Hand-over after my visit to the regional equipment pool

The pool lends eating aids to people with tremor or spasms, and repairs them in its own workshop. It wants a hand-guided eating arm for the table: the diner moves the spoon by hand over a plate that can be turned. Nothing to plug in or charge. We expect 250 a year.

**In use**
- Once let go, the arm brings up to 25 g of food to the mouth by itself within 6 s.
- Mouths are 240 to 360 mm above the table and up to 180 mm in front of the plate's centre. A carer sets this with the diner seated, to within 10 mm, with no covers off.
- The bowl stays level throughout, and holds against 0.5 N m about its tilting axis.
- A tremor of 10 N at 3 Hz at the hand should move the spoon no more than ±10 mm.
- Keeping the spoon on the plate takes no more than 15 N.
- A spasm puts 100 N on the hand's place, or 55 N on the spoon. Neither may do damage.

**Fits**
- Their table clamp and baseboards: six M5 screws on a 100 mm circle, standing up to 7 mm above the face.
- Their porcelain scoop plate: 244 mm across, 520 g, foot ring 143 to 150 mm, eating floor 6.7 mm above that ring.
- Standing room on the table 700 x 300 mm. Mass under 3 kg with plate, without clamp.

**Cleaning and repair**
- Spoon and plate go in the dishwasher. The rest is wiped wet, and spilt drink must run out again.
- Spoon and arm come off without tools. The workshop wants ordinary keys and bearings it can reorder.

**Money**
They will pay about €3,500 a set, so it should cost us about €1,400 to make. Tooling should stay near €20,000 in all.

**Design reasoning**

**What the diner's hand and the mouth ask for**

The arm needs two movements: a swing through the food and a lift to the mouth. I put the lift axis 100 mm above the table and the wrist 426 mm out. The bowl's underside hangs 68.4 mm below the wrist.

- Lowest, -2.5°: 100 - 18.6 - 68.4 = 13 mm, which is 0.5 mm over the plate's floor.
- Highest, 60°: 100 + 368.9 - 68.4 = 400.5 mm.
- A 300 mm arm would reach only 291 mm at 60°, so it fails the 360 mm mouth.

The hand sits 234 mm out. A spasm is therefore 100 N x 0.234 m = 23.4 N m on either axis, the same as 55 N at the wrist.

**Choices that set the layout**

| Question | Taken | Rejected, and why |
|---|---|---|
| Spoon's direction | Across the arm, so swinging scoops | Along the arm: scooping needs an in-and-out stroke that this arm lacks |
| Return to the mouth | A spring on each axis | Counterweight: 3.3 N m at 150 mm behind the axis is 2.2 kg, against 3 kg for everything |
| Calming tremor | Viscous disc dampers | Friction: it must stay under the spring's 0.4 N m surplus at full lift, so a 2.3 N m tremor passes |
| Level bowl | Rod inside the tube, equal cranks | Pendulum bowl: cannot hold 0.5 N m. Open parallelogram: traps fingers and food |
| Mouth stops | Two M5 screws | Notches: one of 7.5° moves the bowl 56 mm |

**Springs that outweigh the arm but not the hand**

The lift spring is 3.4 mm wire, 52 mm mean coil, 3.6 coils: about 36 N mm a degree. Wound 97° at the plate, it gives 3.5 N m; I allow 0.2 N m for friction, which leaves 3.3. The arm weighs about 1.24 N m when level, so the hand holds (3.3 - 1.24)/0.234 = 9 N. At full lift about 0.4 N m is left over. A notched arbor sets the preload in 18° steps, and a screw covers the steps.

The swing spring gives 0.6 N m at the mouth and 1.4 N m at the far stop.

**Dampers on the axes themselves**

Each axis drives a bought two-way damper, rated 4.7 N m at 20 rpm, through a 10 mm square with no gears. I expect about 2 N m at 30°/s, or 3.8 N m s/rad. A 10 N tremor at 3 Hz then moves the spoon 2.34/(18.8 x 3.8) x 444 = ±14.5 mm. An adjustable damper made for us would not suit the price, so the rate is fixed.

**Stops, bearings and what a spasm does to them**

- Mouth screws: the swing stop sees 730 N drawn back and 845 N wound out, as its lever shrinks from 32 to 27.7 mm. The lift stop sees up to 876 N. At worst 845 N acts 2.3 mm off centre, which puts about 405 MPa on the screw's 3.9 mm neck, against 500 MPa for 420.
- Lower stop: 23.4/0.0292 = 800 N on an eccentric bar that sets the bowl over the plate.
- Swing bearings: two 6002, 14 mm apart. Worst is a sideways 100 N at full lift: 28 N m, or about 2.1 kN each, against a static rating near 2.8 kN.
- Lift bearings: 6900 and 6801, 37.5 mm apart, see 23.4/0.0375 = 620 N from a sideways spasm. An upward one is worse for the 6900: the mouth stop's 876 N acts right beside it, so it takes about 0.95 kN, against a static rating near 1.2 kN.
- Tube, 20 x 1 mm: 55 N x 336 mm over 270 mm³ is 68 MPa, against about 205 MPa for 304.
- Spoon shank, 6 mm: 55 N x 110.6 mm over 20.9 mm³ is 291 MPa. Plain 303 would yield, so the spoon is hardened 420, good for 500 MPa.

TPU sleeves cushion all four stops. The blow after free travel is not in these sums: 23.4 N m outruns the damper, which gives at most 4.7 x 50/20 = 12 N m at its 50 rpm limit.

**Keeping the bowl level through a joint that comes apart**

A fixed crank in the shoulder and one on the spoon's socket are both 10 mm long. Each has its pin in a fork on the rod. Set at 119°, they stay within 31.5° of square to the arm over the whole lift. At the ends, 0.5 N m asks 0.5/0.00853 = 59 N of the rod.

The arm must come off without tools, so the rod parts inside the arm's joint: a pot magnet meets a steel keeper there. I estimate its hold at 75 N. A light spring holds the loose rod back, so it couples at any lift.

**Water, crumbs and the dishwasher**

A band turns with the arm and closes its slot in the ball. Rubber lips and a foam ring wipe it. Two 3 mm holes drain the housing, and an open hole low in the cup drains the gutter. The spoon is one casting without crevices, held by a flat and a magnet. There is no supply, so there are no cables.

**How the pieces are made at 250 a year**

Moulds for foot, cup, collar and wrist would spread over too few pieces, so these are turned from acetal. Tools go only where the shape or a soft material needs one.

| Pieces | Material | Process |
|---|---|---|
| Housing, hub, stub, arbor, stops, spigot, wrist frame | 6061-T6 | Turned, milled |
| Yoke plates | 6061-T6 | Laser cut, milled |
| Stop block, fixed crank | 6061-T6 | Milled |
| Base plate, forks | 7075-T6 | Laser cut, milled |
| Rod, tappet | 7075-T6 | Turned |
| Spindle, lift shaft, mouth screws | 420 | Turned, milled or broached |
| Posts, spacer, lug, crank sleeve, plate pivot | 303 | Turned |
| Rod's keeper | 430 | Turned |
| Tube; spoon crank; rod spring | 304 | Turned; laser cut; coiled |
| Main springs | 301 | Coiled |
| Locknut, adjuster nut | Brass | Turned, milled |
| Foot, cup, band, collar, neck, cap, bushes | Acetal | Turned |
| Cheeks | ABS | Injection moulded |
| Grip, plugs | Silicone | Compression moulded |
| Spoon | 420, coated | Investment cast, hardened, ground |
| Plate base; plate stand | ABS | Vacuum formed; laser cut |
| Thrust washer | Acetal | Laser cut |
| Pads, seals, lips | EPDM, foam, NBR | Cut from sheet |
| Stop sleeves, brake pins | TPU | Sawn |

Bearings, dampers, O-rings, lip seal, magnets and the other pins and screws are bought.

**Putting it together and getting back in**

The swing unit is built on its spindle. The yoke closes over hub and shaft, then receives damper, arbor and spring. The shoulder goes onto the base with its swing spring slack; sliding the spring's anchor along a slot from below winds it. The arm pushes in on a key and a collar draws it tight. A 2.5 mm key reaches both mouth screws from outside. Of the three stops that can be set, only the lower one needs the cheeks off.

**Check against the brief**

| Target | Verdict |
|---|---|
| Mouth 240 to 360 mm high | Met: the stop sets 212 to 400 mm |
| 180 mm in front of plate centre | Missed to the side: 208 mm in front at the 360 mm height, the worst, but the bowl is then about 300 mm to the foot's side of the plate's centre, so the diner must sit there. Question to the pool: can its diners do so? |
| Set within 10 mm, covers on | Met: stepless screws, at most 0.8/26.7 x 426 = 13 mm a turn, so half a turn is under 7 mm |
| 25 g to the mouth in 6 s | To be tested with the new dampers and springs; estimate about 5 s with the present ones |
| Level bowl, 0.5 N m | 59 N needed; magnet's hold to be tested |
| Tremor ±10 mm | Missed: about ±14.5 mm, and ±24 mm if the oil gives only 1.2 N m. With the bowl 444 mm from the swing axis, both dampers must give 2.34 x 444/(18.8 x 10) = 5.5 N m s/rad, for which the ball may have to grow. The 5 s return then takes 7 s, so stronger springs must be worked out with them, within the 15 N at the hand |
| 15 N to hold the spoon down | Met by working with the present springs: 9 N for the lift, about 11 N with the swing spring at its far stop. The stronger ones come to about 11 x 7/6 = 13 N, to be checked once they are chosen |
| 100 N and 55 N spasm | Up, down and sideways it holds in the sections worked above, when pressed against a stop. For the blow, the new dampers must bear the speed and the stop sleeves be sized for the energy. 55 N along the arm at the bowl puts 55 x 0.068 = 3.74 N m on the levelling, which is sized for 0.5: missed. The spoon's crank must slip on its sleeve above 0.5 N m, both ways, and click back to level; that catch is to be worked out and tested, and may widen the wrist. A pull along its shank draws the spoon out |
| Clamp screws | Met: six M5 threads on 100 mm, room to 8 mm for the 7 mm tips |
| The pool's plate | Met: a 141 mm bead centres its 143 mm foot ring, and the base turns on a pivot |
| 700 x 300 mm | Met: what stands on the table takes 614 x 250 mm; the arm swings out above more |
| Under 3 kg | To be weighed: the pieces add up to about 2.65 kg, which leaves 0.35 kg for what the new dampers, springs and catch weigh more |
| Dishwasher, wiping, draining | Spoon and plate lift out; coating, seals against wet wiping, and drainage to be tested |
| No tools for spoon and arm | Met: a magnet holds the spoon, a hand-turned collar the arm |
| Ordinary keys and bearings | Met: hex keys, a screwdriver, a 19 mm socket and circlip pliers; bearings 6002, 6900 and 6801. The damper rotors are bonded on with a removable compound, which must be loosened before the bearings come out |
| €1,400 and €20,000 tooling | Not costed: pieces, new dampers and tools must be quoted before release. Turned acetal and only five tooled shapes serve it |

Trade-offs, the first and third still open:
- The low bowl passes under food but holds only about 2 ml of thin liquid, far from 25 g. Question to the pool: must it serve soup? That needs a deeper bowl.
- A push of about 9 N along the arm at the bowl can part the magnet; it closes again.
- I estimate 1,000 MPa in the lift spring's inner bend, and 1,060 MPa at the preload screw's end, against 1,085 MPa allowed. It must not be wound a notch further. A 2% margin on an estimate is too little: the stronger spring needs thicker wire, and its fatigue worked out.
- Unclamped and empty the arm barely stands, so every use needs the clamp or baseboard. The workshop must therefore screw the foot to one of them before lending it, and leave it on.

The model that follows still lacks the dampers, stop sleeves, springs and catch called for above. It is not to be released without them, nor before the pool's answers on the seat and the soup.

design.py (build123d, millimetres) builds the pieces and their assembly, and ends with product, the parts list, where each made piece names the folder of its shop programs. Part 1 of 3:

FILE: design.py
"""Hand-guided eating arm: a swing and a lift, both damped and sprung, a spoon that a rod keeps level, and a plate that turns."""

import functools
import math

from build123d import *


# Axes. Stations (_S) are measured along the arm from the lift axis, heights (_Z) from the table.
LIFT_Z = 100
REACH = 426
POSE = 6.5
LIFT_LOW, LIFT_HIGH = -2.5, 60  # the lower stop is set so that the bowl skims the plate, 0.5 mm above it
SWING = 40  # to each side
PLATE_AT = (426, -62)

# Fits and fasteners
LEAD = 0.5  # lead-in of bores, spigots and shaft ends
RING_LEAD_ANGLE = 15  # where an O-ring slides on, ISO 3601-2
SLIP, RUN, BOND = 0.03, 0.04, 0.2  # off the shaft: located, running, bonded in raw tube
PRESS, PRESS_PLASTIC = 0.025, 0.08  # on the shaft
SEAT = 0.02  # off a bearing's seat in aluminium: N7
PIN_FIT = 0.02  # on the reamer of a bought pin: under if it is pressed, over if it is bonded
PASSING = 0.4  # between pieces that move past each other
PITCH = {3: 0.5, 4: 0.7, 5: 0.8}
CLEARANCE = {3: 3.4, 4: 4.5, 5: 5.5}
SUNK_HEAD = 2.24  # ISO 10642 head, in thread diameters
COUNTERBORE = {4: (8, 4.5)}

# Base
PAD_D, PAD_BORE, PAD_T = 129, 108, 1
BASE_D, BASE_T = 118, 4
BASE_Z = PAD_T + BASE_T
BASE_WINDOW_R, BASE_WINDOW_W, BASE_WINDOW_SWEEP = 45, 12, 24
MOUNT_PCD, MOUNT_HOLES, MOUNT_ROOM = 100, 6, (7, 3)  # M5, for the table clamp's top leaf or a baseboard; the foot has room for the screws' tips
FOOT_R, FOOT_H, FOOT_BORE_R = 66, 31, 39.5
FOOT_SCREW_R, FOOT_SCREW_ANGLES, FOOT_TAP = 45, (30, 150, 270), 9
SPINDLE_PILOT_D, SPINDLE_PILOT_L, SPINDLE_FLANGE_D, SPINDLE_FLANGE_T, SPINDLE_SCREW_R = 12, 3, 40, 4, 14
SPINDLE_SCREW_ANGLES, SPINDLE_BORE, SPINDLE_END_D = (0, 90, 180, 270), (8, 26), 12
SPINDLE_DOWEL_ANGLE, SPINDLE_DOWEL_HOLE_D = 225, 3.2
SWING_BEARING = (15, 32, 9)  # 6002-2RS
SPACER_D, SPACER_L = 19, 5
BEARING_STACK = 2 * SWING_BEARING[2] + SPACER_L
BOSS_D, BOSS_H, BOSS_GUSSET, POCKET_FLOOR, POCKET_UNDERSIDE = 39, 24, 2.5, 26.5, (28.2, 21.5)
DRAIN_D, DRAIN_R, DRAIN_ANGLES = 3, 22.5, (0, 180)
SPINDLE_SHOULDER = SPINDLE_FLANGE_T + 0.5
LOCKNUT_THREAD, LOCKNUT_T, LOCKNUT_FLATS = (14, 1), 3.5, 19
LOCKNUT_AT = SPINDLE_SHOULDER + BEARING_STACK
HOUSING_Z = BASE_Z + SPINDLE_SHOULDER
HOUSING_D, HOUSING_H, DECK_D, DECK_FLARE = 77, 38.3, 79, (28, 32)
DECK_Z = HOUSING_Z + HOUSING_H
CLIP_GROOVE_D, CLIP_GROOVE_W, CLIP_T = 33.7, 1.3, 1.2  # DIN 472 for a 32 bore
CLIP_TOP = BEARING_STACK - SWING_BEARING[2]

# Two-way disc damper of the FDT-57 pattern, rated 4.7 N m at 20 rpm
DAMPER_D, DAMPER_BODY_D, DAMPER_H, DAMPER_FLANGE_T = 57, 52.4, 11.2, 1.6
DAMPER_SCREW_R, DAMPER_EAR_W, DAMPER_HUB_D = 34, 11, 20
DAMPER_SLOT_W, DAMPER_ANGLE = 12, 38
DAMPER_SUNK = 0.3  # the swing damper lies under the deck, so that the yoke plates never bear on it
DAMPER_Z = DECK_Z - DAMPER_SUNK
SQUARE, SQUARE_PLAY = 10, 0.06  # the FDT-57's shaft, 10 -0.02/-0.10; retaining compound fills the play

# Two screws set where the spoon stops at the mouth, about 9 mm a turn. A 2.5 mm key reaches them from outside, on the far side
MOUTH_HEAD, MOUTH_THREAD_L, MOUTH_KEY = (9, 2.5), 24, (2.5, 3.5)
BRAKE_D, BRAKE_L, BRAKE_HOLE_D, BRAKE_AT = 3.2, 8, 3, (3.6, 3.5)  # beside the screw's axis, and behind the seat of its head
KEY_HOLE_D, KEY_PLUG, KEY_PLUG_ROOM = 6, (6.3, 4), (3.6, 3)

# Swing stops and return spring
POST_D, POST_L, POST_R, POST_SQUARE, POST_TAP = 10, 17, 32, (12, 3), 10.5
DOG_D, DOG_L, DOG_SEAT = 8, 35, 11.5
BUFFER_D, BUFFER_L = 14, POST_L - POST_SQUARE[1]
DOG_ANGLE, ANCHOR_ANGLE, SLOT_STEP = 162, 270, 7.5
SWING_STOP = SWING + 2 * math.degrees(math.asin((POST_D + BUFFER_D) / 4 / POST_R))
BLOCK_ANGLE, BLOCK_FACE = DOG_ANGLE - SWING, -BUFFER_D / 2 - MOUTH_HEAD[1]  # the block's x points to the dog, when that is at the end of its swing
BLOCK_RS, BLOCK_H, BLOCK_END, BLOCK_SCREW_ANGLES, BLOCK_TAP = (25.5, 39), 15, -84, (-48, -72), 10
BLOCK_DOWEL_D, BLOCK_DOWEL_AT, SWING_SCREW_R, SWING_SCREW_H, SWING_PLUG_AT = 4, (30, -16), 30, 10, -34.3
SWING_WIRE, SWING_COIL_R, SWING_COIL_PITCH, SWING_LEG, SWING_WIND = 2.6, 22, 3.5, 25, 105
ANCHOR_SEATS, ANCHOR_SLACK = (ANCHOR_ANGLE - SLOT_STEP, 45), ANCHOR_ANGLE + SWING_WIND  # at the slot's far end the spring is slack, for assembly
ANCHOR_LEG_ANGLE, DOG_LEG_ANGLE = (math.degrees(math.acos((SWING_COIL_R + (SWING_WIRE + d) / 2) / POST_R)) for d in (POST_D, DOG_D))
SWING_COIL_START = ANCHOR_ANGLE + ANCHOR_LEG_ANGLE
SWING_COIL_SWEEP = 6 * 360 + DOG_ANGLE - DOG_LEG_ANGLE - SWING_COIL_START

# Shoulder covers
BALL_R, CHEEK_WALL, CHEEK_Y, SKIRT = 52.5, 2.5, 15.6, ((49.6, -27.5), (51.8, -13.5))
BAND_R, BAND_W, BAND_BORE_R = 52, 29.6, 45.3
BAND_BEAD, BAND_RELIEF = (0.8, 0.5), (47.7, -4, 12)
LIP_T, LIP_RS, LIP_FOOT = 0.5, (45, 49.7), 47.2
CUP_FLOOR_Z, CUP_FLOOR_T, CUP_HOLE_R, CUP_BORE_R, CUP_SEAT_Z, CUP_TOP_Z = 29, 4.5, POCKET_UNDERSIDE[0] + 0.3, 44, 73.5, 74.6
CUP_SEAL, CUP_SEAL_T, CUP_SEAL_SQUEEZE, CUP_GROOVE_R = (45.3, 49.9), 2, 0.8, 49.6
CUP_SCREW_R, CUP_SCREW_ANGLES, CUP_DRAIN_Z = 33.7, (60, 120, 240, 300), 40
RING_Z, RING_BORE, RING_CORD = 70, 99, 5
PLUG_Z, PLUG_D, PLUG_H, PLUG_SEAT, PLUG_DIMPLE = 61, 10, 2.9, 45.6, (5, 0.3)
PLUG_ROOM, PLUG_RING_H, PLUG_SQUEEZE = (6, 1.8), 1, 0.5
TAB_W, TAB_T, TAB_H, DRAFT = 14, 3.2, 21, 0.55

# Yoke and lift
YOKE_GAP, YOKE_T, YOKE_FOOT, YOKE_WAIST, YOKE_R = 32, 8, 33.5, 36.5, 42.5
YOKE_SCREW_X, YOKE_DOWEL_X, YOKE_TAP, DOWEL_DEPTH = 25.5, 30.7, 8, 3
DOWEL_SLOT = (3.5, 3.05, 3.5)  # length, width and depth, for the front dowel of each plate
YOKE_OUT = YOKE_GAP / 2 + YOKE_T
YOKE_MID = (YOKE_GAP + YOKE_T) / 2
YOKE_WINDOW, YOKE_WINDOW_AT, YOKE_HOLE_D, YOKE_HOLE_R, YOKE_HOLE_ANGLES = (40, 21, 8), (0, -25), 12, 20, (0, 70)
LIFT_BEARING, DAMPER_BEARING = (10, 22, 6), (12, 21, 5)  # 6900-2RS, 6801-2RS
SHAFT_COLLAR_D, SHAFT_COLLAR_L, SHAFT_ENDS, SHAFT_PIN_D, SHAFT_PIN_Y, ARBOR_SQUARE = 13.4, 1.5, (-33.5, 35), 4, 9.2, 8
ARBOR_PLAY = 0.06  # off the shaft's square; the set screw takes it up
HUB_BORE, HUB_BOSS_D = 10.5, 12.8
HUB_BOSS = YOKE_GAP / 2 - 0.2  # leaves the shaft its end float
HUB_HALF, HUB_REAR_S, HUB_FRONT_S, HUB_PIN_S, TAIL_W, TAIL_ANGLE, TAIL_TAP = 14, 26, 44, 35, 8, -128, 7
BAND_SCREW_R = 50.3
PEG_D, PEG_L, PEG_END, PEG_R, PEG_ANGLE, PEG_LOBE_R, PEG_BUFFER = 8, 18, 23.4, 28, -146.5, 8, (12, 9)
STOP_R, MOUTH_SWEEP, HEIGHT_SCREW_R, HEIGHT_TAP, HEIGHT_WINDOW = 36, 35, 27.3, 12, (15, 28, 2)
HEIGHT_ANGLE = PEG_ANGLE + LIFT_HIGH - MOUTH_SWEEP / 2  # the height screw lies along the peg's path, halfway through its range
HEIGHT_FACE = PEG_R * math.sin(math.radians(MOUTH_SWEEP / 2)) + PEG_BUFFER[0] / 2 + MOUTH_HEAD[1]
HEIGHT_PLUG_AT, PRELOAD_PLUG_AT = 46.5, 31
STOP_OFFSET = math.degrees(math.asin((HUB_HALF + BUFFER_D / 2) / STOP_R))
STOP_ANGLES = (LIFT_LOW - STOP_OFFSET, LIFT_HIGH + STOP_OFFSET)
JOURNAL_D, JOURNAL_L, THROW, JOURNAL_TAP, DRIVER_SLOT = 7, 6, 0.8, 15.5, (1.5, 1.5)  # the lower stop is an eccentric
LIFT_WIRE, LIFT_COIL_R, LIFT_COIL_PITCH, LIFT_COILS, LIFT_BEND_R, LIFT_WIND = 3.4, 26, 3.6, 3.6, 9, 88
LIFT_LEG_OUT, LIFT_LEG_IN = 48, 7
LIFT_SPRING_Y = YOKE_OUT + 2
LIFT_OUT_ANGLE = math.degrees(math.asin(LIFT_BEND_R / (LIFT_COIL_R + LIFT_BEND_R)))
LIFT_IN_ANGLE = math.degrees(math.asin(LIFT_BEND_R / (LIFT_COIL_R - LIFT_BEND_R)))
ARBOR_Y, ARBOR_D, ARBOR_L, ARBOR_FLOOR = YOKE_OUT + 0.5, 44, 12.5, 9
CROWN_D, CROWN_BORE, CROWN_H, NOTCHES, NOTCH_W = 28, 18, 3.4, 5, LIFT_WIRE + 0.1
NOTCH_ANGLE = 90 + 360 * LIFT_COILS + LIFT_OUT_ANGLE + LIFT_IN_ANGLE + POSE
ADJUSTER_DROP, ADJUSTER_RISE, LUG_X, LUG_D, LUG_H, LUG_T, LUG_PEG_D, LUG_PEG_L = 42, 7.2, 14, 10, 11.5, 6, 6, 7
NUT, NUT_NOTCH = (10, 8, 11), (5.6, 4)

# Levelling: two equal cranks, each with its pin in the slot of a fork
CRANK_R, CRANK_ANGLE, CRANK_PIN_D, CRANK_T, CRANK_HUB_R = 10, 119, 4, 4, 8
CRANK_SCREW_RS, CRANK_RELIEF = (18, 27), (26, 2)
FORK_T, FORK_L, FORK_THROAT, FORK_JAW, FORK_TOP, FORK_SLOT, FORK_TAIL = 8, 20, 11.8, 6.5, 15.5, 4.08, 5
FORK_SIDE, FORK_SLOT_END = FORK_T / 2 + PASSING, CRANK_R + CRANK_PIN_D / 2 + 0.6
FIXED_CRANK_T = YOKE_GAP / 2 - FORK_SIDE
TAPPET_D, TAPPET_L, TAPPET_TAP, ROD_D = 8, 34.5, 7.5, 6
STUD_D, STUD_L, STUD_RELIEF, ROD_TAIL_L = 5, 7.5, (3.9, 1.4), 12.5  # the M5 ends of tappet and rod
POT_D, POT_H, POT_STUD = 16, 4.5, (4, 6)  # the pot magnet that couples the two
SOCKET_T, SOCKET_BOSS_D, SOCKET_L, SOCKET_SET = 3.5, 8, 11, 3
COUPLING_AT = FORK_L + TAPPET_L + POT_H  # from the fixed crank's pin
ROD_L = REACH - FORK_L + STUD_L - COUPLING_AT - SOCKET_SET
ROD_SPRING_WIRE, ROD_SPRING_D, ROD_SPRING_COILS, ROD_SPRING_FREE = 0.8, 10.4, 12, 48
BUSH_PLAY = 0.12 + PRESS_PLASTIC  # pressing a bush in closes its bore by the interference
TAPPET_BUSH_D, TAPPET_BUSH_BORE, TAPPET_BUSH_L, TAPPET_BUSH_GROOVE = 14, TAPPET_D + BUSH_PLAY, 22, (11.6, 4.2)
ROD_BUSH_D, ROD_BUSH_BORE, ROD_BUSH_L, ROD_BUSH_GROOVE = 12, ROD_D + BUSH_PLAY, 8, (9.4, 3.2)

# Arm
STUB_D, STUB_SPIGOT_D, STUB_END_S, STUB_THREAD_L = 27, 20, 86, 18.5
STUB_L, STUB_PIN_AT = STUB_END_S - HUB_REAR_S, HUB_PIN_S - HUB_REAR_S
COLLAR_THREAD = (26, 1.5)
COLLAR_S, COLLAR_L, COLLAR_D, FLUTES, FLUTE_D, FLUTE_DEPTH, FLUTE_FROM = 63, 40, 34, 8, 20, 1.2, 9
SPIGOT_D, SPIGOT_L, SPIGOT_FLANGE_D, SPIGOT_FLANGE_T, SPIGOT_TAIL, SPIGOT_ROOM = 20, 30, 24, 4, 20, (16.6, 13)
SPIGOT_PLAY, SPIGOT_BORE, KEY_BACK, KEY_NOTCH, KEY_FOOT_R = 0.08, 11.2, 2.5, (3.05, 5), 6
TUBE_PIN_BACK, TUBE_SLOT_L, PIN_FOOT_R, TUBE_LEAD = 4, 4.2, 4.9, 1.5
TUBE_D, TUBE_WALL, TUBE_S, TUBE_END = 20, 1, STUB_END_S + SPIGOT_FLANGE_T, -29
TUBE_L = REACH + TUBE_END - TUBE_S
GRIP_S, GRIP_L, RIBS, RIB_PITCH, RIB_FROM, RIB_ROOT, RIB_CREST = 175, 118, 9, 9.7, 17.5, 12.9, 13.9

# Wrist, measured along the arm from the spoon axis
WRIST_R, NECK_END, WRIST_RING_AT, WRIST_RING_BORE, WRIST_RING_CORD, WRIST_RING_ROOM = 24, -50, -19, 41, 3, 2.6
NECK_LIP, CAP_MOUTH, WRIST_SEAM_R = WRIST_RING_AT - WRIST_RING_ROOM / 2, WRIST_RING_AT + WRIST_RING_ROOM / 2, 22.2
CAP_THREAD, CAP_THREAD_END, CAP_FLOOR, NECK_FACE, NECK_RELIEF, NECK_LEAD = (38, 1), -10, 17, CAP_MOUTH - 0.2, 1.6, 1
NECK_CREASE, NECK_RIM = (11.9, -38.5), (21, 1.8)
FRAME_D, FRAME_FLOOR, FRAME_BORE, EAR_T, EAR_H = 30, -26, 7, 4, 17
TUBE_RING_AT, TUBE_RING_CORD, TUBE_RING_GROOVE = -37.2, 1.5, (22.5, 2)
NEAR_EAR = FORK_SIDE + CRANK_T + PASSING
FRAME_DOWEL_X = FORK_SIDE + EAR_T / 2
SLEEVE_D, SLEEVE_BUSH_D, SLEEVE_FLANGE = 10, 12, (13, 1)
SLEEVE_Y = NEAR_EAR + EAR_T + 0.1 + SLEEVE_FLANGE[1]
SLEEVE_L = SLEEVE_Y + FORK_SIDE + EAR_T + 3
SLEEVE_KEY_AT = SLEEVE_Y - FORK_SIDE - CRANK_T / 2
SPOON_SHAFT_D, SPOON_FLAT = 6, 2
SMALL_PIN_D, MAGNET_H, MAGNET_SEAT_D = 2, 6, 6.1
SMALL_HOLE_D = SMALL_PIN_D + PIN_FIT
SLEEVE_SPOT_D, SLEEVE_SPOT_AT = 2.5, 3  # the spot face of the cross hole, and its floor from the axis
HUB_RING, HUB_RING_Y, HUB_HOLE_D = (12, 19, 3), 19.5, 13.5  # lip seal G 12 x 19 x 3

# Spoon, measured outward from the wrist's centre and down from its axis
SPOON_HUB_D, SPOON_FROM, SPOON_HUB_AT, SPOON_NOSE = 16, 15, 22.9, 28
SPOON_KNEE, SPOON_HEEL, KNEE_R = (52, 0), (97.6, -57.5), 18
STEM_ROOT = ((25, 11.6, 10.4), (29, 11.5, 7.2), (33, 11.5, 5.2), (38, 11.5, 4))  # how far out, width, thickness
STEM, STEM_NECK = (11.5, 3.8), ((-9, 8.4, 2.8), (-4, 9, 2.9), (1, 11.5, 3))  # how far past the heel, width, thickness
STEM_TAIL = (8, 4, 1)  # runs on under the bowl
BOWL_AT, BOWL_Z, BOWL_STRETCH, BOWL_WALL = 124.5, -68.4, 1.4, 1.2  # BOWL_Z: its underside, which is level
BOWL_FLOOR_R, BOWL_BILGE_R, BOWL_FLARE = 14.5, 10, 64
BOWL_RIM_H, BOWL_DIP, BOWL_LIP_R = 7.5, 10, 0.4  # the rim's height amidships, and its slope down to the nose

# Plate
STAND_D, STAND_T, STAND_HUB_D, STAND_RING_BORE, SPOKES, SPOKE_W, WASHER_T = 172, 3, 44, 144, 6, 11, 0.5
PIVOT_D, PIVOT_H, PIVOT_HEAD = 20, 2.1, (28, 1.5)
DISH_Z, DISH_WALL = PAD_T + STAND_T + WASHER_T, 1.3
DISH_BEAD = ((62, 0, 2.5), (65, 2.8, -1), (68.6, 2.8, -1), (69.6, 0, 2.3))  # centres the plate by its foot ring
DISH_SIDE, DISH_RIM, DISH_H = ((96, 0, 6), (100, 16.5, -2)), (118, 24.5), 23.4  # the flare props the plate's rim


def polar(radius, angle):
    return radius * math.cos(math.radians(angle)), radius * math.sin(math.radians(angle))


def turned(point, angle):
    return tuple(a + b for a, b in zip(polar(point[0], angle), polar(point[1], angle + 90)))


def profile(path, plane=Plane.XZ):
    """A closed sketch through points. ((via), (end)) is an arc; a third number rounds that corner or, if negative, chamfers it."""
    with BuildSketch(plane) as sketch:
        with BuildLine():
            at = path[0][:2]
            for step in (*path[1:], path[0]):
                if isinstance(step[0], tuple):
                    ThreePointArc(at, *step)
                    at = step[1]
                elif step[:2] != at:
                    Line(at, step[:2])
                    at = step[:2]
        make_face()
        for x, y, size in (step for step in path if len(step) == 3):
            corner = sketch.vertices().sort_by_distance((x, y, 0))[0]
            fillet(corner, size) if size > 0 else chamfer(corner, -size)
    return sketch.sketch


def ring_section(bore, outside, length, lead=LEAD):
    """Half section of a bush with all four edges broken."""
    return profile([(bore / 2, 0, -lead), (outside / 2, 0, -lead), (outside / 2, length, -lead), (bore / 2, length, -lead)])


def grooved_section(bore, outside, length, at, groove):
    """Half section of a pressed plastic bush, with the groove in which a pin holds it."""
    radius, root, half = (outside + PRESS_PLASTIC) / 2, groove[0] / 2, groove[1] / 2
    return profile([(bore / 2, 0, -LEAD), (radius, 0, -LEAD), (radius, at - half), (root, at - half), (root, at + half), (radius, at + half),
                    (radius, length, -LEAD), (bore / 2, length, -LEAD)])


def ring_lead(radius, length):
    """The radius at the small end of an O-ring's lead-in."""
    return radius - length * math.tan(math.radians(RING_LEAD_ANGLE))


def lever(near, near_r, far, far_r, angle):
    """Two circles at near and far along the angle, joined by their tangents."""
    lean = math.degrees(math.acos((near_r - far_r) / (far - near)))
    on = lambda centre, radius, turn: tuple(a + b for a, b in zip(polar(centre, angle), polar(radius, angle + turn)))
    return profile([on(near, near_r, -lean), on(far, far_r, -lean), (on(far, far_r, 0), on(far, far_r, lean)),
                    on(near, near_r, lean), (on(near, near_r, 180), on(near, near_r, -lean))], Plane.XY)


def facing(point, outward):
    """Where a hole enters a face, or a screw's head bears on it."""
    return Plane(point, z_dir=outward).location


def cut_hole(*steps):
    """Cuts a hole at the current locations from its (diameter, depth) steps."""
    points = [(0, -steps[0][1]), *((d / 2, -depth) for d, depth in steps)]
    points += [(0, points[-1][1])] * (steps[-1][0] > 0)
    add(Solid.revolve(Face(Wire.make_polygon([(r, 0, z) for r, z in points])), 360, Axis.Z), mode=Mode.SUBTRACT)


def drill_depth(size, depth):
    return depth + 2 * PITCH[size]


def plain_hole(d, depth):
    cut_hole((d, 0), (d, depth))


def dowel_hole(d, depth):
    cut_hole((d, 0), (d, depth + 1), (0, depth + 1 + 0.3 * d))


def tapped_hole(size, depth):
    core, drilled = size - PITCH[size], drill_depth(size, depth)
    cut_hole((size, 0), (size, depth), (core, depth), (core, drilled), (0, drilled + 0.3 * core))


def sunk_hole(size, depth, below=0):
    head, d = SUNK_HEAD * size + 2 * below, CLEARANCE[size]
    cut_hole((head, 0), (d, (head - d) / 2), (d, depth))


def counterbored_hole(size, depth):
    d, deep = COUNTERBORE[size]
    cut_hole((d, 0), (d, deep), (CLEARANCE[size], deep), (CLEARANCE[size], depth))


def square_drive(across, z, length):
    """Mills a square on a shaft end."""
    with BuildSketch(Plane.XY.offset(z)) as waste:
        Circle(across)
        Rectangle(across, across, mode=Mode.SUBTRACT)
    extrude(waste.sketch, length, mode=Mode.SUBTRACT)


def driver_slot(z):
    """Slots the end of a round piece for a screwdriver."""
    with Locations((0, 0, z)):
        Box(POST_D, DRIVER_SLOT[0], 2 * DRIVER_SLOT[1], mode=Mode.SUBTRACT)


def bent_wire(start, heading, toward, moves):
    """The centre line of a spring. Moves: ("FEED", length), ("TURN", angle), ("BEND", angle, radius, pitch)."""
    at, heading, toward, edges = Vector(start), Vector(heading), Vector(toward), []
    for word, amount, *bend in moves:
        if word == "FEED":
            edges.append(Edge.make_line(at, at + heading * amount))
        elif word == "TURN":
            toward = toward.rotate(Axis((0, 0, 0), heading), amount)
        else:
            radius, pitch = bend
            axis, count = Axis((0, 0, 0), heading.cross(toward)), 2 * math.ceil(amount / 30)
            turns = [amount * k / count for k in range(count + 1)]
            points = [at + (toward - toward.rotate(axis, turn)) * radius + axis.direction * pitch * turn / 360 for turn in turns]
            ways = heading, heading.rotate(axis, amount)
            edges.append(Edge.make_spline(points, ways, scale=False) if pitch else Edge.make_three_point_arc(at, points[count // 2], points[-1]))
            heading, toward = ways[1], toward.rotate(axis, amount)
        at = edges[-1] @ 1
    return Wire(edges)


# ---- Base

def flat_ring(bore, outside, thickness):
    with BuildPart() as ring:
        with BuildSketch():
            Circle(outside / 2)
            Circle(bore / 2, mode=Mode.SUBTRACT)
        extrude(amount=thickness)
    return ring.part


def make_pad():
    return flat_ring(PAD_BORE, PAD_D, PAD_T)


BASE_SCREWS = [*(polar(SPINDLE_SCREW_R, a) for a in SPINDLE_SCREW_ANGLES), *(polar(FOOT_SCREW_R, a) for a in FOOT_SCREW_ANGLES)]
FAR_STOP = polar(POST_R, DOG_ANGLE + SWING_STOP)
POST_SEATS = [polar(POST_R, ANCHOR_SEATS[0] + k * SLOT_STEP) for k in range(round(ANCHOR_SEATS[1] / SLOT_STEP) + 1)]
BLOCK_SCREWS = [polar(POST_R, BLOCK_ANGLE + a) for a in BLOCK_SCREW_ANGLES]
BLOCK_DOWEL = turned(BLOCK_DOWEL_AT, BLOCK_ANGLE)
MOUNTS = [polar(MOUNT_PCD / 2, 360 * k / MOUNT_HOLES) for k in range(MOUNT_HOLES)]
SPINDLE_DOWEL = polar(SPINDLE_SCREW_R, SPINDLE_DOWEL_ANGLE)


def make_base_plate():
    """Water from the shoulder drains onto it, so it is anodised. A row of countersinks along the slot seats the screw of the spring's anchor."""
    with BuildPart() as plate:
        with BuildSketch():
            Circle(BASE_D / 2)
            Circle(SPINDLE_PILOT_D / 2, mode=Mode.SUBTRACT)
            for between in (a + 60 for a in FOOT_SCREW_ANGLES):
                arc = Edge.make_circle(BASE_WINDOW_R, start_angle=between - BASE_WINDOW_SWEEP / 2, end_angle=between + BASE_WINDOW_SWEEP / 2)
                SlotArc(arc, BASE_WINDOW_W, mode=Mode.SUBTRACT)
            SlotArc(Edge.make_circle(POST_R, start_angle=ANCHOR_SEATS[0], end_angle=ANCHOR_SLACK), CLEARANCE[5], mode=Mode.SUBTRACT)
        extrude(amount=BASE_T)
        with Locations(*MOUNTS):
            Hole(2.5)
        with Locations(SPINDLE_DOWEL):
            Hole(SPINDLE_DOWEL_HOLE_D / 2)
        with Locations(*(facing((x, y, 0), (0, 0, -1)) for x, y in BASE_SCREWS)):
            sunk_hole(4, BASE_T)
        with Locations(BLOCK_DOWEL):
            Hole(BLOCK_DOWEL_D / 2)
        with Locations(*(facing((x, y, 0), (0, 0, -1)) for x, y in (FAR_STOP, *BLOCK_SCREWS))):
            sunk_hole(5, BASE_T)
        for x, y in POST_SEATS:
            with Locations(facing((x, y, 0), (0, 0, -1))):
                cut_hole((5 * SUNK_HEAD, 0), (0, 5 * SUNK_HEAD / 2))
    return plate.part


FOOT_KEY_HOLE = (*turned((SWING_SCREW_R, -BASE_D / 2), BLOCK_ANGLE), BASE_Z + SWING_SCREW_H), (*polar(-1, BLOCK_ANGLE + 90), 0)


def make_foot():
    seat = BASE_D / 2 + 0.25
    with BuildPart() as foot:
        revolve(profile([(seat, PAD_T, -LEAD), (FOOT_R, PAD_T, -LEAD), (FOOT_R, 5), ((65.3, 7.1), (63.5, 8.4)), ((51, 15.5), (44, 27)),
                         ((44.5, 29.3), (42.6, FOOT_H)), (FOOT_BORE_R, FOOT_H, -LEAD), (FOOT_BORE_R, BASE_Z), (seat, BASE_Z)]), Axis.Z)
        with Locations(*(facing((*polar(FOOT_SCREW_R, a), BASE_Z), (0, 0, -1)) for a in FOOT_SCREW_ANGLES)):
            tapped_hole(4, FOOT_TAP)
        with Locations(*(facing((x, y, BASE_Z), (0, 0, -1)) for x, y in MOUNTS)):
            dowel_hole(*MOUNT_ROOM)
        with Locations(facing(*FOOT_KEY_HOLE)):
            plain_hole(KEY_HOLE_D, BASE_D / 2)
    return foot.part


SPINDLE_TOP = DAMPER_Z - BASE_Z - 0.2
SPINDLE_SQUARE = LOCKNUT_AT + LOCKNUT_T


def make_spindle():
    pilot, seat, thread, end = (SPINDLE_PILOT_D - SLIP) / 2, SWING_BEARING[0] / 2, LOCKNUT_THREAD[0] / 2, SPINDLE_END_D / 2
    with BuildPart() as spindle:
        revolve(profile([(0, -SPINDLE_PILOT_L), (pilot, -SPINDLE_PILOT_L, -LEAD), (pilot, 0), (SPINDLE_FLANGE_D / 2, 0, -0.3), (SPINDLE_FLANGE_D / 2, SPINDLE_FLANGE_T, -0.3),
                         (SPACER_D / 2, SPINDLE_FLANGE_T), (SPACER_D / 2, SPINDLE_SHOULDER), (seat, SPINDLE_SHOULDER), (seat, LOCKNUT_AT - 1.6, -0.3),
                         (thread - 0.7, LOCKNUT_AT - 1.6), (thread - 0.7, LOCKNUT_AT), (thread, LOCKNUT_AT), (thread, SPINDLE_SQUARE, -LEAD),
                         (end, SPINDLE_SQUARE), (end, SPINDLE_TOP, -1), (0, SPINDLE_TOP)]), Axis.Z)
        square_drive(SQUARE - SQUARE_PLAY, SPINDLE_SQUARE, SPINDLE_TOP - SPINDLE_SQUARE)
        with PolarLocations(SPINDLE_SCREW_R, len(SPINDLE_SCREW_ANGLES), SPINDLE_SCREW_ANGLES[0]):
            Hole(2)
        with Locations(SPINDLE_DOWEL):
            Hole((3 - PIN_FIT) / 2)
        with Locations(facing((0, 0, -SPINDLE_PILOT_L), (0, 0, -1))):
            dowel_hole(*SPINDLE_BORE)
    return spindle.part


def make_spacer():
    with BuildPart() as spacer:
        revolve(ring_section(SWING_BEARING[0] + 0.1, SPACER_D, SPACER_L, 0.3), Axis.Z)
    return spacer.part


def make_locknut():
    bore, face = LOCKNUT_THREAD[0] / 2, LOCKNUT_FLATS / 2 - 0.25
    with BuildPart() as nut:
        revolve(profile([(bore, 0), (face, 0), (face + 2, 0.8), (face + 2, LOCKNUT_T), (bore, LOCKNUT_T)]), Axis.Z)
        with BuildSketch():
            RegularPolygon(LOCKNUT_FLATS / 2, 6, major_radius=False)
        extrude(amount=LOCKNUT_T, mode=Mode.INTERSECT)
    return nut.part


def block_outline():
    inner, outer = BLOCK_RS
    on_face, middle = (lambda radius: (math.sqrt(radius ** 2 - BLOCK_FACE ** 2), BLOCK_FACE)), BLOCK_END / 2
    return profile([on_face(inner), (polar(inner, middle), polar(inner, BLOCK_END)), polar(outer, BLOCK_END), (polar(outer, middle), on_face(outer))], Plane.XY)


BLOCK_BRAKE = (SWING_SCREW_R - BRAKE_AT[0], BLOCK_FACE - BRAKE_AT[1])
BLOCK_BRAKE_DEPTH = BLOCK_H - SWING_SCREW_H + BRAKE_L / 2


def make_stop_block():
    with BuildPart() as block:
        extrude(block_outline(), BLOCK_H, dir=(0, 0, 1))
        with Locations(facing((SWING_SCREW_R, BLOCK_FACE, SWING_SCREW_H), (0, 1, 0))):
            plain_hole(5, MOUTH_THREAD_L)
        with Locations(*(facing((*polar(POST_R, a), 0), (0, 0, -1)) for a in BLOCK_SCREW_ANGLES)):
            tapped_hole(5, BLOCK_TAP)
        with Locations(facing((*BLOCK_DOWEL_AT, 0), (0, 0, -1))):
            dowel_hole(BLOCK_DOWEL_D - PIN_FIT, BASE_T)
        with Locations((*BLOCK_BRAKE, BLOCK_H)):
            dowel_hole(BRAKE_HOLE_D, BLOCK_BRAKE_DEPTH - 1)
    return block.part


def make_mouth_screw():
    """Hardened and tempered: a buffer strikes its head off centre. The key goes into its tail."""
    (head, thick), (key, depth) = MOUTH_HEAD, MOUTH_KEY
    with BuildPart() as screw:
        revolve(profile([*stud(0, -MOUTH_THREAD_L, head / 2), (head / 2, thick, -0.3), (0, thick)]), Axis.Z)
        with Locations(facing((0, 0, -MOUTH_THREAD_L), (0, 0, -1))):
            dowel_hole(key, depth)
        key_socket(key, depth - MOUTH_THREAD_L, depth)
    return screw.part


def make_brake_pin():
    """Soft; it bears on the side of a mouth screw's thread, so that the setting stays."""
    with BuildPart() as pin:
        Cylinder(BRAKE_D / 2, BRAKE_L)
    return pin.part


def make_base_post():
    """One is the far stop; the other, upside down, anchors the spring. The foot's bore keeps the square from turning with its screw."""
    side, high = POST_SQUARE
    with BuildPart() as post:
        revolve(profile([(0, 0), (0.7 * side, 0), (0.7 * side, high), (POST_D / 2, high), (POST_D / 2, POST_L, -LEAD), (0, POST_L)]), Axis.Z)
        Box(side, side, 3 * POST_L, mode=Mode.INTERSECT)
        Hole(2.5)
    return post.part


BUFFER_BORE, DOG_BUFFER_BORE, PEG_BUFFER_BORE = (d - 0.4 for d in (POST_D, DOG_D, PEG_D))


def make_buffer():
    return flat_ring(BUFFER_BORE, BUFFER_D, BUFFER_L)


def make_dog_buffer():
    return flat_ring(DOG_BUFFER_BORE, BUFFER_D, BUFFER_L)


def make_peg_buffer():
    return flat_ring(PEG_BUFFER_BORE, *PEG_BUFFER)


SWING_SPRING_PATH = (
    (*(a - b for a, b in zip(polar(SWING_COIL_R, SWING_COIL_START), polar(SWING_LEG, SWING_COIL_START + 90))), 0),
    (*polar(1, SWING_COIL_START + 90), 0), (*polar(-1, SWING_COIL_START), 0),
    [("FEED", SWING_LEG), ("BEND", SWING_COIL_SWEEP, SWING_COIL_R, SWING_COIL_PITCH), ("FEED", SWING_LEG)])


def torsion_spring(wire, path):
    centre_line = bent_wire(*path)
    with BuildPart() as spring:
        with BuildSketch(Plane(path[0], z_dir=path[1])):
            Circle(wire / 2)
        sweep(path=centre_line, is_frenet=True)
    return spring.part


def make_swing_spring():
    """9.5 N mm a degree: 0.6 N m at the mouth, 1.4 N m at the far stop. It brings the arm from the plate in 5 s."""
    return torsion_spring(SWING_WIRE, SWING_SPRING_PATH)


# ---- Shoulder

YOKE_SCREWS = [(x, y) for y in (-YOKE_MID, YOKE_MID) for x in (-YOKE_SCREW_X, YOKE_SCREW_X)]
YOKE_DOWELS = [(x, y) for y in (-YOKE_MID, YOKE_MID) for x in (-YOKE_DOWEL_X, YOKE_DOWEL_X)]
DAMPER_RECESS = DAMPER_SUNK + DAMPER_FLANGE_T
DAMPER_SEAT = HOUSING_H - DAMPER_RECESS
CUP_SCREWS = [polar(CUP_SCREW_R, a) for a in CUP_SCREW_ANGLES]
DRAINS = [polar(DRAIN_R, a) for a in DRAIN_ANGLES]
DOG_AT = polar(POST_R, DOG_ANGLE)
CUP_TAP = 7


def make_swing_housing():
    """The dog, a hardened dowel, is pressed into the flange beside the damper's pocket; the hole over it lets the air out."""
    bore, groove, pocket, recess = (SWING_BEARING[1] - SEAT) / 2, CLIP_GROOVE_D / 2, DAMPER_BODY_D / 2 + 0.3, DAMPER_D / 2 + 0.2
    step, underside = POCKET_UNDERSIDE
    with BuildPart() as housing:
        revolve(profile([(bore, 0, -LEAD), (BOSS_D / 2, 0, -LEAD), (BOSS_D / 2, underside, -BOSS_GUSSET), (step, underside, -LEAD), (step, BOSS_H),
                         (HOUSING_D / 2, BOSS_H, -LEAD), (HOUSING_D / 2, DECK_FLARE[0]),
                         (DECK_D / 2, DECK_FLARE[1]), (DECK_D / 2, HOUSING_H, -0.3), (recess, HOUSING_H, -0.3), (recess, DAMPER_SEAT), (pocket, DAMPER_SEAT, -LEAD),
                         (pocket, POCKET_FLOOR, -1), (bore - 1.5, POCKET_FLOOR), (bore - 1.5, BEARING_STACK), (bore, BEARING_STACK), (bore, CLIP_TOP), (groove, CLIP_TOP),
                         (groove, CLIP_TOP - CLIP_GROOVE_W), (bore, CLIP_TOP - CLIP_GROOVE_W)]), Axis.Z)
        with BuildSketch(Plane.XY.offset(DAMPER_SEAT)):
            Rectangle(2 * DECK_D, DAMPER_SLOT_W)
        extrude(amount=DAMPER_RECESS, mode=Mode.SUBTRACT)
        with Locations((-DAMPER_SCREW_R, 0, DAMPER_SEAT), (DAMPER_SCREW_R, 0, DAMPER_SEAT)):
            tapped_hole(5, YOKE_TAP)
        with Locations(*((x, y, HOUSING_H) for x, y in YOKE_DOWELS)):
            dowel_hole(3 - PIN_FIT, DOWEL_DEPTH)
        with Locations(facing((*DOG_AT, BOSS_H), (0, 0, -1))):
            cut_hole((DOG_D - PIN_FIT, -BOSS_H), (DOG_D - PIN_FIT, DOG_SEAT), (DRAIN_D, DOG_SEAT), (DRAIN_D, HOUSING_H))
        with Locations(*(facing((x, y, BOSS_H), (0, 0, -1)) for x, y in YOKE_SCREWS)):
            counterbored_hole(4, HOUSING_H - BOSS_H)
        with Locations(*(facing((x, y, BOSS_H), (0, 0, -1)) for x, y in CUP_SCREWS)):
            tapped_hole(3, CUP_TAP)
        with Locations(*DRAINS):
            Hole(DRAIN_D / 2)
    return housing.part


def on_height_axis(along, aside=0):
    """A point of the height screw's axis, in the plane of the spring plate."""
    return turned((HEIGHT_SCREW_R + aside, along), HEIGHT_ANGLE)


def dog_notch():
    with BuildSketch() as notch:
        with Locations(polar(POST_R - POST_D / 2, DOG_ANGLE)):
            SlotCenterToCenter(POST_D, POST_D + 0.4, DOG_ANGLE)
    return notch.sketch


HEIGHT_WAY = polar(1, HEIGHT_ANGLE + 90)
HEIGHT_KEY = on_height_axis(BALL_R + KEY_HOLE_D)
CUP_KEY_HOLES = (((HEIGHT_KEY[0], YOKE_MID, LIFT_Z + HEIGHT_KEY[1]), (HEIGHT_WAY[0], 0, HEIGHT_WAY[1])),  # the height screw
                 ((CUP_BORE_R, YOKE_OUT + ADJUSTER_RISE, LIFT_Z - ADJUSTER_DROP), (1, 0, 0)))  # the preload screw
CUP_DRAIN = (0, BALL_R, CUP_DRAIN_Z), (0, 1, 0)
CUP_KEY_DEPTH = 20


def make_cup():
    """Its rim slopes outward from under the cheeks. The lowest hole stays open, and drains the gutter round the housing."""
    pilot, floor, neck, saddle = HOUSING_D / 2 + 0.1, CUP_FLOOR_Z + CUP_FLOOR_T, FOOT_BORE_R - 0.6, RING_BORE / 2 + 0.1
    gutter = CUP_DRAIN_Z - KEY_HOLE_D / 2 + 0.2
    with BuildPart() as cup:
        revolve(profile([(CUP_HOLE_R, CUP_FLOOR_Z), (neck, CUP_FLOOR_Z, -LEAD), (neck, FOOT_H + 0.5), (41.5, FOOT_H + 0.5), ((45.7, 49), (49.1, 66)),
                         (50.6, 67.2), (50.6, RING_Z - 2), ((saddle, RING_Z), (51.4, RING_Z + 2.4)), (51.4, CUP_TOP_Z - 0.5, 0.6), (CUP_GROOVE_R, CUP_TOP_Z),
                         (CUP_GROOVE_R, CUP_SEAT_Z), (46.3, CUP_SEAT_Z), (CUP_BORE_R, RING_Z), (CUP_BORE_R, 56), (pilot + 0.8, gutter + 0.8), (pilot, gutter), (pilot, floor),
                         (CUP_HOLE_R, floor)]), Axis.Z)
        with Locations(*(facing((x, y, CUP_FLOOR_Z), (0, 0, -1)) for x, y in CUP_SCREWS)):
            sunk_hole(3, CUP_FLOOR_T)
        extrude(dog_notch(), floor, mode=Mode.SUBTRACT)
        with Locations(*(facing((0, side * PLUG_SEAT, PLUG_Z), (0, side, 0)) for side in (-1, 1))):
            cut_hole((PLUG_D, -5), (PLUG_D, 0), (CLEARANCE[3], 0), (CLEARANCE[3], 3))
        with Locations(*(facing(*hole) for hole in (*CUP_KEY_HOLES, CUP_DRAIN))):
            plain_hole(KEY_HOLE_D, CUP_KEY_DEPTH)
    return cup.part


def make_cup_seal():
    """Closed-cell foam, pressed into the cup's rim. The cheeks squeeze it by a third, and its inner edge wipes the band at the front and the back."""
    return flat_ring(2 * CUP_SEAL[0], 2 * CUP_SEAL[1], CUP_SEAL_T)


def make_plug():
    """Soft, so that a fingernail gets it out; its ring grips the seat."""
    radius, ring, (room, depth), (dimple, dip) = PLUG_D / 2, (PLUG_D + PLUG_SQUEEZE) / 2, PLUG_ROOM, PLUG_DIMPLE
    with BuildPart() as plug:
        revolve(profile([(room / 2, 0), (radius - 0.3, 0), (ring, PLUG_RING_H), (radius, depth), (radius - 0.1, PLUG_H, LEAD),
                         (dimple / 2, PLUG_H), (dimple / 2 - dip, PLUG_H - dip), (0, PLUG_H - dip), (0, depth), (room / 2 - 0.1, depth)]), Axis.Z)
    return plug.part


SEAL_TOP = CUP_SEAT_Z + CUP_SEAL_T - LIFT_Z
CHEEK_BOTTOM = SEAL_TOP - CUP_SEAL_SQUEEZE


def cheek_body(wall):
    """The ball and its skirt, wall inside the skin."""
    radius, (hem, waist) = BALL_R - wall, ((r - wall, z) for r, z in SKIRT)
    return profile([(0, hem[1]), hem, (waist, (radius, 0)), (polar(radius, 45), (0, radius))])


def cheek_shelf():
    """What lies under the skirt's drafted edge, outside the cup's bore."""
    rise = math.tan(math.radians(DRAFT))
    with BuildPart() as shelf:
        extrude(profile([(0, -80), (80, -80), (80, CHEEK_BOTTOM + (80 - CHEEK_Y) * rise), (0, CHEEK_BOTTOM - CHEEK_Y * rise)], Plane.YZ), 80, both=True)
        Cylinder(CUP_BORE_R, 200, mode=Mode.SUBTRACT)
    return shelf.part


def make_cheek():
    with BuildPart() as cheek:
        revolve(cheek_body(0), Axis.Z)
        revolve(cheek_body(CHEEK_WALL), Axis.Z, mode=Mode.SUBTRACT)
        split(bisect_by=Plane((0, CHEEK_Y, 0), z_dir=(0, 1, 0)))
        with BuildSketch(Plane((0, CUP_BORE_R - TAB_T, CHEEK_BOTTOM + CHEEK_WALL - TAB_H / 2), x_dir=(1, 0, 0), z_dir=(0, 1, 0))):
            RectangleRounded(TAB_W, TAB_H, 2)
        extrude(amount=7.7, taper=-1)
        add(cheek_shelf(), mode=Mode.SUBTRACT)
        with Locations(facing((0, CUP_BORE_R, PLUG_Z - LIFT_Z), (0, 1, 0))):
            plain_hole(4, TAB_T)
    return cheek.part


def make_band_lip():
    """Bonded on a cheek's rim. The band's bead bends its free edge aside, which shuts the slit; all seals together drag with about 0.15 N m."""
    inner, outer = LIP_RS
    hem, waist = math.sqrt(inner ** 2 - SEAL_TOP ** 2), (outer - 0.7, SKIRT[1][1])
    with BuildPart() as lip:
        extrude(profile([(hem, SEAL_TOP), (LIP_FOOT, SEAL_TOP), (waist, (outer, 0)), ((0, outer), (-outer, 0)), ((-waist[0], waist[1]), (-LIP_FOOT, SEAL_TOP)),
                         (-hem, SEAL_TOP), ((0, inner), (hem, SEAL_TOP))], Plane.XY), LIP_T, dir=(0, 0, 1))
    return lip.part


YOKE_BOTTOM = DECK_Z - LIFT_Z
STOP_BAR_AT = polar(STOP_R, STOP_ANGLES[1])
PLATE_STOP_AT = tuple(a - b for a, b in zip(polar(STOP_R, STOP_ANGLES[0]), (THROW, 0)))
BEARING_LIP = 1


def yoke_outline():
    return profile([(-YOKE_FOOT, YOKE_BOTTOM), (YOKE_FOOT, YOKE_BOTTOM), (YOKE_WAIST, -22, 8), polar(YOKE_R, DAMPER_ANGLE), (polar(YOKE_R, 75), polar(YOKE_R, 105)),
                    (-YOKE_WAIST, -6, 20)], Plane.XY)


def plain_window():
    with BuildSketch() as window:
        with Locations(YOKE_WINDOW_AT):
            RectangleRounded(*YOKE_WINDOW)
    return window.sketch


def peg_window():
    """Room for the hub's peg, and for the head of the height screw."""
    with BuildSketch() as window:
        SlotArc(Edge.make_circle(PEG_R, start_angle=PEG_ANGLE + LIFT_LOW, end_angle=HEIGHT_ANGLE), PEG_BUFFER[0] + 2)
        with Locations(on_height_axis(HEIGHT_FACE - HEIGHT_WINDOW[1] / 2, PEG_R - HEIGHT_SCREW_R)):
            RectangleRounded(*HEIGHT_WINDOW, rotation=HEIGHT_ANGLE)
    return window.sketch


def dowel_slot(side):
    """The rear dowel locates a yoke plate in a reamed hole; the front one, in this slot, only squares it."""
    with BuildSketch(Plane((YOKE_DOWEL_X, YOKE_BOTTOM, side * YOKE_T / 2), x_dir=(1, 0, 0), z_dir=(0, -1, 0))) as slot:
        SlotOverall(*DOWEL_SLOT[:2])
    return slot.sketch


def yoke_features(side, bearing, window):
    """What both yoke plates have. The inner face is z = 0; side tells which way the plate lies from it."""
    extrude(yoke_outline(), YOKE_T, dir=(0, 0, side))
    with BuildSketch() as openings:
        add(window)
        with Locations(*(polar(YOKE_HOLE_R, a) for a in YOKE_HOLE_ANGLES)):
            Circle(YOKE_HOLE_D / 2)
        with Locations(PLATE_STOP_AT):
            Circle(JOURNAL_D / 2)
        with Locations(STOP_BAR_AT):
            Circle(CLEARANCE[5] / 2)
    extrude(openings.sketch, YOKE_T, both=True, mode=Mode.SUBTRACT)
    seat, width, through = bearing[1] - SEAT, bearing[2], bearing[1] - 2 * BEARING_LIP
    with Locations(facing((0, 0, 0), (0, 0, -side))):
        cut_hole((seat + 2 * LEAD, 0), (seat, LEAD), (seat, width), (through, width), (through, YOKE_T))
    under = lambda x: facing((x, YOKE_BOTTOM, side * YOKE_T / 2), (0, -1, 0))
    with Locations(under(-YOKE_SCREW_X), under(YOKE_SCREW_X)):
        tapped_hole(4, YOKE_TAP)
    with Locations(under(-YOKE_DOWEL_X)):
        dowel_hole(3, DOWEL_DEPTH)
    extrude(dowel_slot(side), -DOWEL_SLOT[2], mode=Mode.SUBTRACT)


DAMPER_SCREWS = [polar(side * DAMPER_SCREW_R, DAMPER_ANGLE) for side in (-1, 1)]
CRANK_SCREWS = [polar(radius, CRANK_ANGLE) for radius in CRANK_SCREW_RS]


def make_damper_plate():
    with BuildPart() as plate:
        yoke_features(1, DAMPER_BEARING, plain_window())
        with Locations(*DAMPER_SCREWS):
            Hole(2.5)
        with Locations(*CRANK_SCREWS):
            Hole(1.5)
    return plate.part


HEIGHT_BRAKE = on_height_axis(HEIGHT_FACE + BRAKE_AT[1], -BRAKE_AT[0])

HEIGHT_HOLE = (*on_height_axis(HEIGHT_PLUG_AT), -YOKE_T / 2), (*HEIGHT_WAY, 0)
HEIGHT_HOLE_L = HEIGHT_PLUG_AT - HEIGHT_FACE


def make_spring_plate():
    """It is also the nut of the height screw, which ends the lift anywhere from 25 to 60 degrees."""
    with BuildPart() as plate:
        yoke_features(-1, LIFT_BEARING, peg_window())
        with Locations((LUG_X, -ADJUSTER_DROP)):
            Hole(LUG_PEG_D / 2)
        with Locations(HEIGHT_BRAKE):
            Hole(BRAKE_HOLE_D / 2)
        with Locations(facing(*HEIGHT_HOLE)):
            clear = HEIGHT_HOLE_L - HEIGHT_TAP
            cut_hole((CLEARANCE[5], 0), (CLEARANCE[5], clear), (5, clear + 0.15), (5, HEIGHT_HOLE_L + 1))
    return plate.part


def make_adjuster_lug():
    """Seats the preload screw, which is threaded to its head, and stops the nut before the spring is overwound."""
    peg = (LUG_PEG_D + PRESS) / 2
    with BuildPart() as lug:
        revolve(profile([(0, -LUG_PEG_L), (peg, -LUG_PEG_L, -LEAD), (peg, 0), (LUG_D / 2, 0), (LUG_D / 2, LUG_H, -LEAD), (0, LUG_H)]), Axis.Z)
        with GridLocations(LUG_T + LUG_D, 0, 2, 1):
            Box(LUG_D, LUG_D, 2 * LUG_H, mode=Mode.SUBTRACT, align=(Align.CENTER, Align.CENTER, Align.MIN))
        with Locations(facing((LUG_T / 2, 0, ADJUSTER_RISE), (1, 0, 0))):
            plain_hole(CLEARANCE[4], LUG_T)
    return lug.part


def make_stop_bar():
    """Ties the yoke plates together, and ends the lift when the height screw is right back."""
    with BuildPart() as bar:
        revolve(profile([(0, 0), (POST_D / 2, 0, -0.3), (POST_D / 2, YOKE_GAP, -0.3), (0, YOKE_GAP)]), Axis.Z)
        with Locations(facing((0, 0, 0), (0, 0, -1)), (0, 0, YOKE_GAP)):
            tapped_hole(5, POST_TAP)
    return bar.part


def make_plate_stop():
    """An eccentric in reamed holes of the yoke. Turned by its slot, it sets the bowl's lowest height by 11 mm up or down; its screw clamps it."""
    journal = (JOURNAL_D - SLIP) / 2
    with BuildPart() as stop:
        revolve(profile([(0, -JOURNAL_L), (journal, -JOURNAL_L, -0.3), (journal, YOKE_GAP + YOKE_T, -LEAD), (0, YOKE_GAP + YOKE_T)]), Axis.Z)
        with Locations((THROW, 0)):
            Cylinder(POST_D / 2, YOKE_GAP, align=(Align.CENTER, Align.CENTER, Align.MIN))
        with Locations(facing((0, 0, -JOURNAL_L), (0, 0, -1))):
            tapped_hole(5, JOURNAL_TAP)
        driver_slot(YOKE_GAP + YOKE_T)
    return stop.part


def make_fixed_crank():
    with BuildPart() as crank:
        extrude(lever(CRANK_R, 3.2, CRANK_SCREW_RS[1], 5.5, CRANK_ANGLE), -FIXED_CRANK_T, dir=(0, 0, 1))
        with Locations(polar(CRANK_R, CRANK_ANGLE)):
            Hole((CRANK_PIN_D - PIN_FIT) / 2)
        with Locations(*(facing((x, y, -FIXED_CRANK_T), (0, 0, -1)) for x, y in CRANK_SCREWS)):
            sunk_hole(3, FIXED_CRANK_T)
        plain_hole(*CRANK_RELIEF)
    return crank.part


LIFT_SPRING_PATH = (
    (0, LIFT_LEG_OUT, 0), (0, -1, 0), (-1, 0, 0),
    [("FEED", LIFT_LEG_OUT - LIFT_BEND_R / math.tan(math.radians(LIFT_OUT_ANGLE))), ("BEND", 90 - LIFT_OUT_ANGLE, LIFT_BEND_R, 0), ("TURN", 180),
     ("BEND", 360 * LIFT_COILS, LIFT_COIL_R, LIFT_COIL_PITCH), ("BEND", 90 + LIFT_IN_ANGLE, LIFT_BEND_R, 0),
     ("FEED", LIFT_BEND_R / math.tan(math.radians(LIFT_IN_ANGLE)) - LIFT_LEG_IN)])


def make_lift_spring():
    """It outweighs the arm at every lift, and brings a full spoon up to the mouth. Its coils bear on the arbor, which is greased."""
    return torsion_spring(LIFT_WIRE, LIFT_SPRING_PATH)


ARBOR_SCREW_SINK = 8.5


def make_spring_arbor():
    """Five notches on a four-way square set the preload in steps of 18 degrees; the preload screw covers the steps."""
    with BuildPart() as arbor:
        revolve(profile([(0, 0), (ARBOR_D / 2, 0, -LEAD), (ARBOR_D / 2, ARBOR_L, -1), (CROWN_D / 2, ARBOR_L), (CROWN_D / 2, ARBOR_L + CROWN_H, -LEAD),
                         (CROWN_BORE / 2, ARBOR_L + CROWN_H, -LEAD), (CROWN_BORE / 2, ARBOR_FLOOR), (0, ARBOR_FLOOR)]), Axis.Z)
        Box(ARBOR_SQUARE, ARBOR_SQUARE, 4 * ARBOR_FLOOR, mode=Mode.SUBTRACT)
        with BuildSketch(Plane.XY.offset(ARBOR_L)):
            with PolarLocations((CROWN_D + CROWN_BORE) / 4, NOTCHES, NOTCH_ANGLE):
                Rectangle(8, NOTCH_W)
        extrude(amount=CROWN_H, mode=Mode.SUBTRACT)
        with Locations(facing((ARBOR_D / 2, 0, ARBOR_FLOOR / 2), (1, 0, 0))):
            cut_hole((CLEARANCE[4], 0), (CLEARANCE[4], ARBOR_SCREW_SINK), (4, ARBOR_SCREW_SINK + 0.15), (4, ARBOR_D / 2))
    return arbor.part


def make_adjuster_nut():
    """Its notched face, z = 0, slides on the spring plate."""
    length, width, height = NUT
    with BuildPart() as nut:
        with BuildSketch():
            RectangleRounded(length, width, 1)
        extrude(amount=height)
        Box(NUT_NOTCH[0], 2 * width, 2 * NUT_NOTCH[1], mode=Mode.SUBTRACT)
        with Locations(facing((length / 2, 0, ADJUSTER_RISE - 0.1), (1, 0, 0))):
            plain_hole(4, length)
    return nut.part


# ---- Arm

SQUARE_FROM = YOKE_OUT - 0.5


def make_lift_shaft():
    """The hub slides on up to its shoulder, and the pin clocks it before the retaining compound sets."""
    journal, seat, body, collar, (far, near) = LIFT_BEARING[0] / 2, (HUB_BORE - SLIP) / 2, DAMPER_BEARING[0] / 2, YOKE_GAP / 2, SHAFT_ENDS
    with BuildPart() as shaft:
        revolve(profile([(0, far), (journal, far, -1), (journal, -HUB_HALF - LEAD), (seat, -HUB_HALF), (seat, -FORK_SIDE), (body, -FORK_SIDE), (body, collar - SHAFT_COLLAR_L),
                         (SHAFT_COLLAR_D / 2, collar - SHAFT_COLLAR_L), (SHAFT_COLLAR_D / 2, collar), (body, collar), (body, near, -1), (0, near)]), Axis.Z)
        square_drive(ARBOR_SQUARE - ARBOR_PLAY, far, -far - SQUARE_FROM)
        square_drive(SQUARE - SQUARE_PLAY, SQUARE_FROM, near - SQUARE_FROM)
        with Locations(facing((0, body, -SHAFT_PIN_Y), (0, 1, 0))):
            plain_hole(SHAFT_PIN_D, 2 * body)
    return shaft.part


def hub_outline():
    with BuildSketch() as outline:
        add(lever(0, HUB_HALF, PEG_R, PEG_LOBE_R, PEG_ANGLE))
        Rectangle(HUB_FRONT_S, 2 * HUB_HALF, align=(Align.MIN, Align.CENTER))
        Rectangle(BAND_BORE_R + 1, TAIL_W, TAIL_ANGLE, align=(Align.MIN, Align.CENTER))
        Circle(BAND_BORE_R - SLIP, mode=Mode.INTERSECT)
        in_tail = lambda v: turned((v.X, v.Y), -TAIL_ANGLE)
        fillet([v for v in outline.vertices() if abs(abs(in_tail(v)[1]) - TAIL_W / 2) < 0.01 and 0 < in_tail(v)[0] < BAND_BORE_R - 1], 4.5)
    return outline.sketch


def make_lift_hub():
    with BuildPart() as hub:
        extrude(hub_outline(), HUB_HALF, both=True)
        with Locations((HUB_REAR_S, 0, -FORK_SIDE)):
            Box(100, 100, 2 * HUB_HALF, align=(Align.MAX, Align.CENTER, Align.MIN), mode=Mode.SUBTRACT)
        with Locations((0, 0, -HUB_BOSS)):
            Cylinder(HUB_BOSS_D / 2, HUB_BOSS - HUB_HALF, align=(Align.CENTER, Align.CENTER, Align.MIN))
        with Locations((0, 0, -FORK_SIDE)):
            cut_hole((HUB_BORE + 0.6, 0), (HUB_BORE, 0.3), (HUB_BORE, YOKE_GAP))
        with Locations(facing((HUB_FRONT_S, 0, 0), (1, 0, 0))):
            cut_hole((STUB_SPIGOT_D + 2 * LEAD, 0), (STUB_SPIGOT_D, LEAD), (STUB_SPIGOT_D, HUB_FRONT_S - HUB_REAR_S + 1))
        with Locations((HUB_PIN_S, 0, 0)):
            Hole(2)
        with Locations(polar(PEG_R, PEG_ANGLE)):
            Hole((PEG_D - PIN_FIT) / 2)
        with Locations(facing((0, HUB_HALF, -SHAFT_PIN_Y), (0, 1, 0))):
            plain_hole(SHAFT_PIN_D, 2 * HUB_HALF + 4)
        with Locations(facing((*polar(BAND_BORE_R, TAIL_ANGLE), -SHAFT_PIN_Y), (*polar(1, TAIL_ANGLE), 0))):
            tapped_hole(3, TAIL_TAP)
    return hub.part


BAND_HOLE_D = STUB_D + 0.2
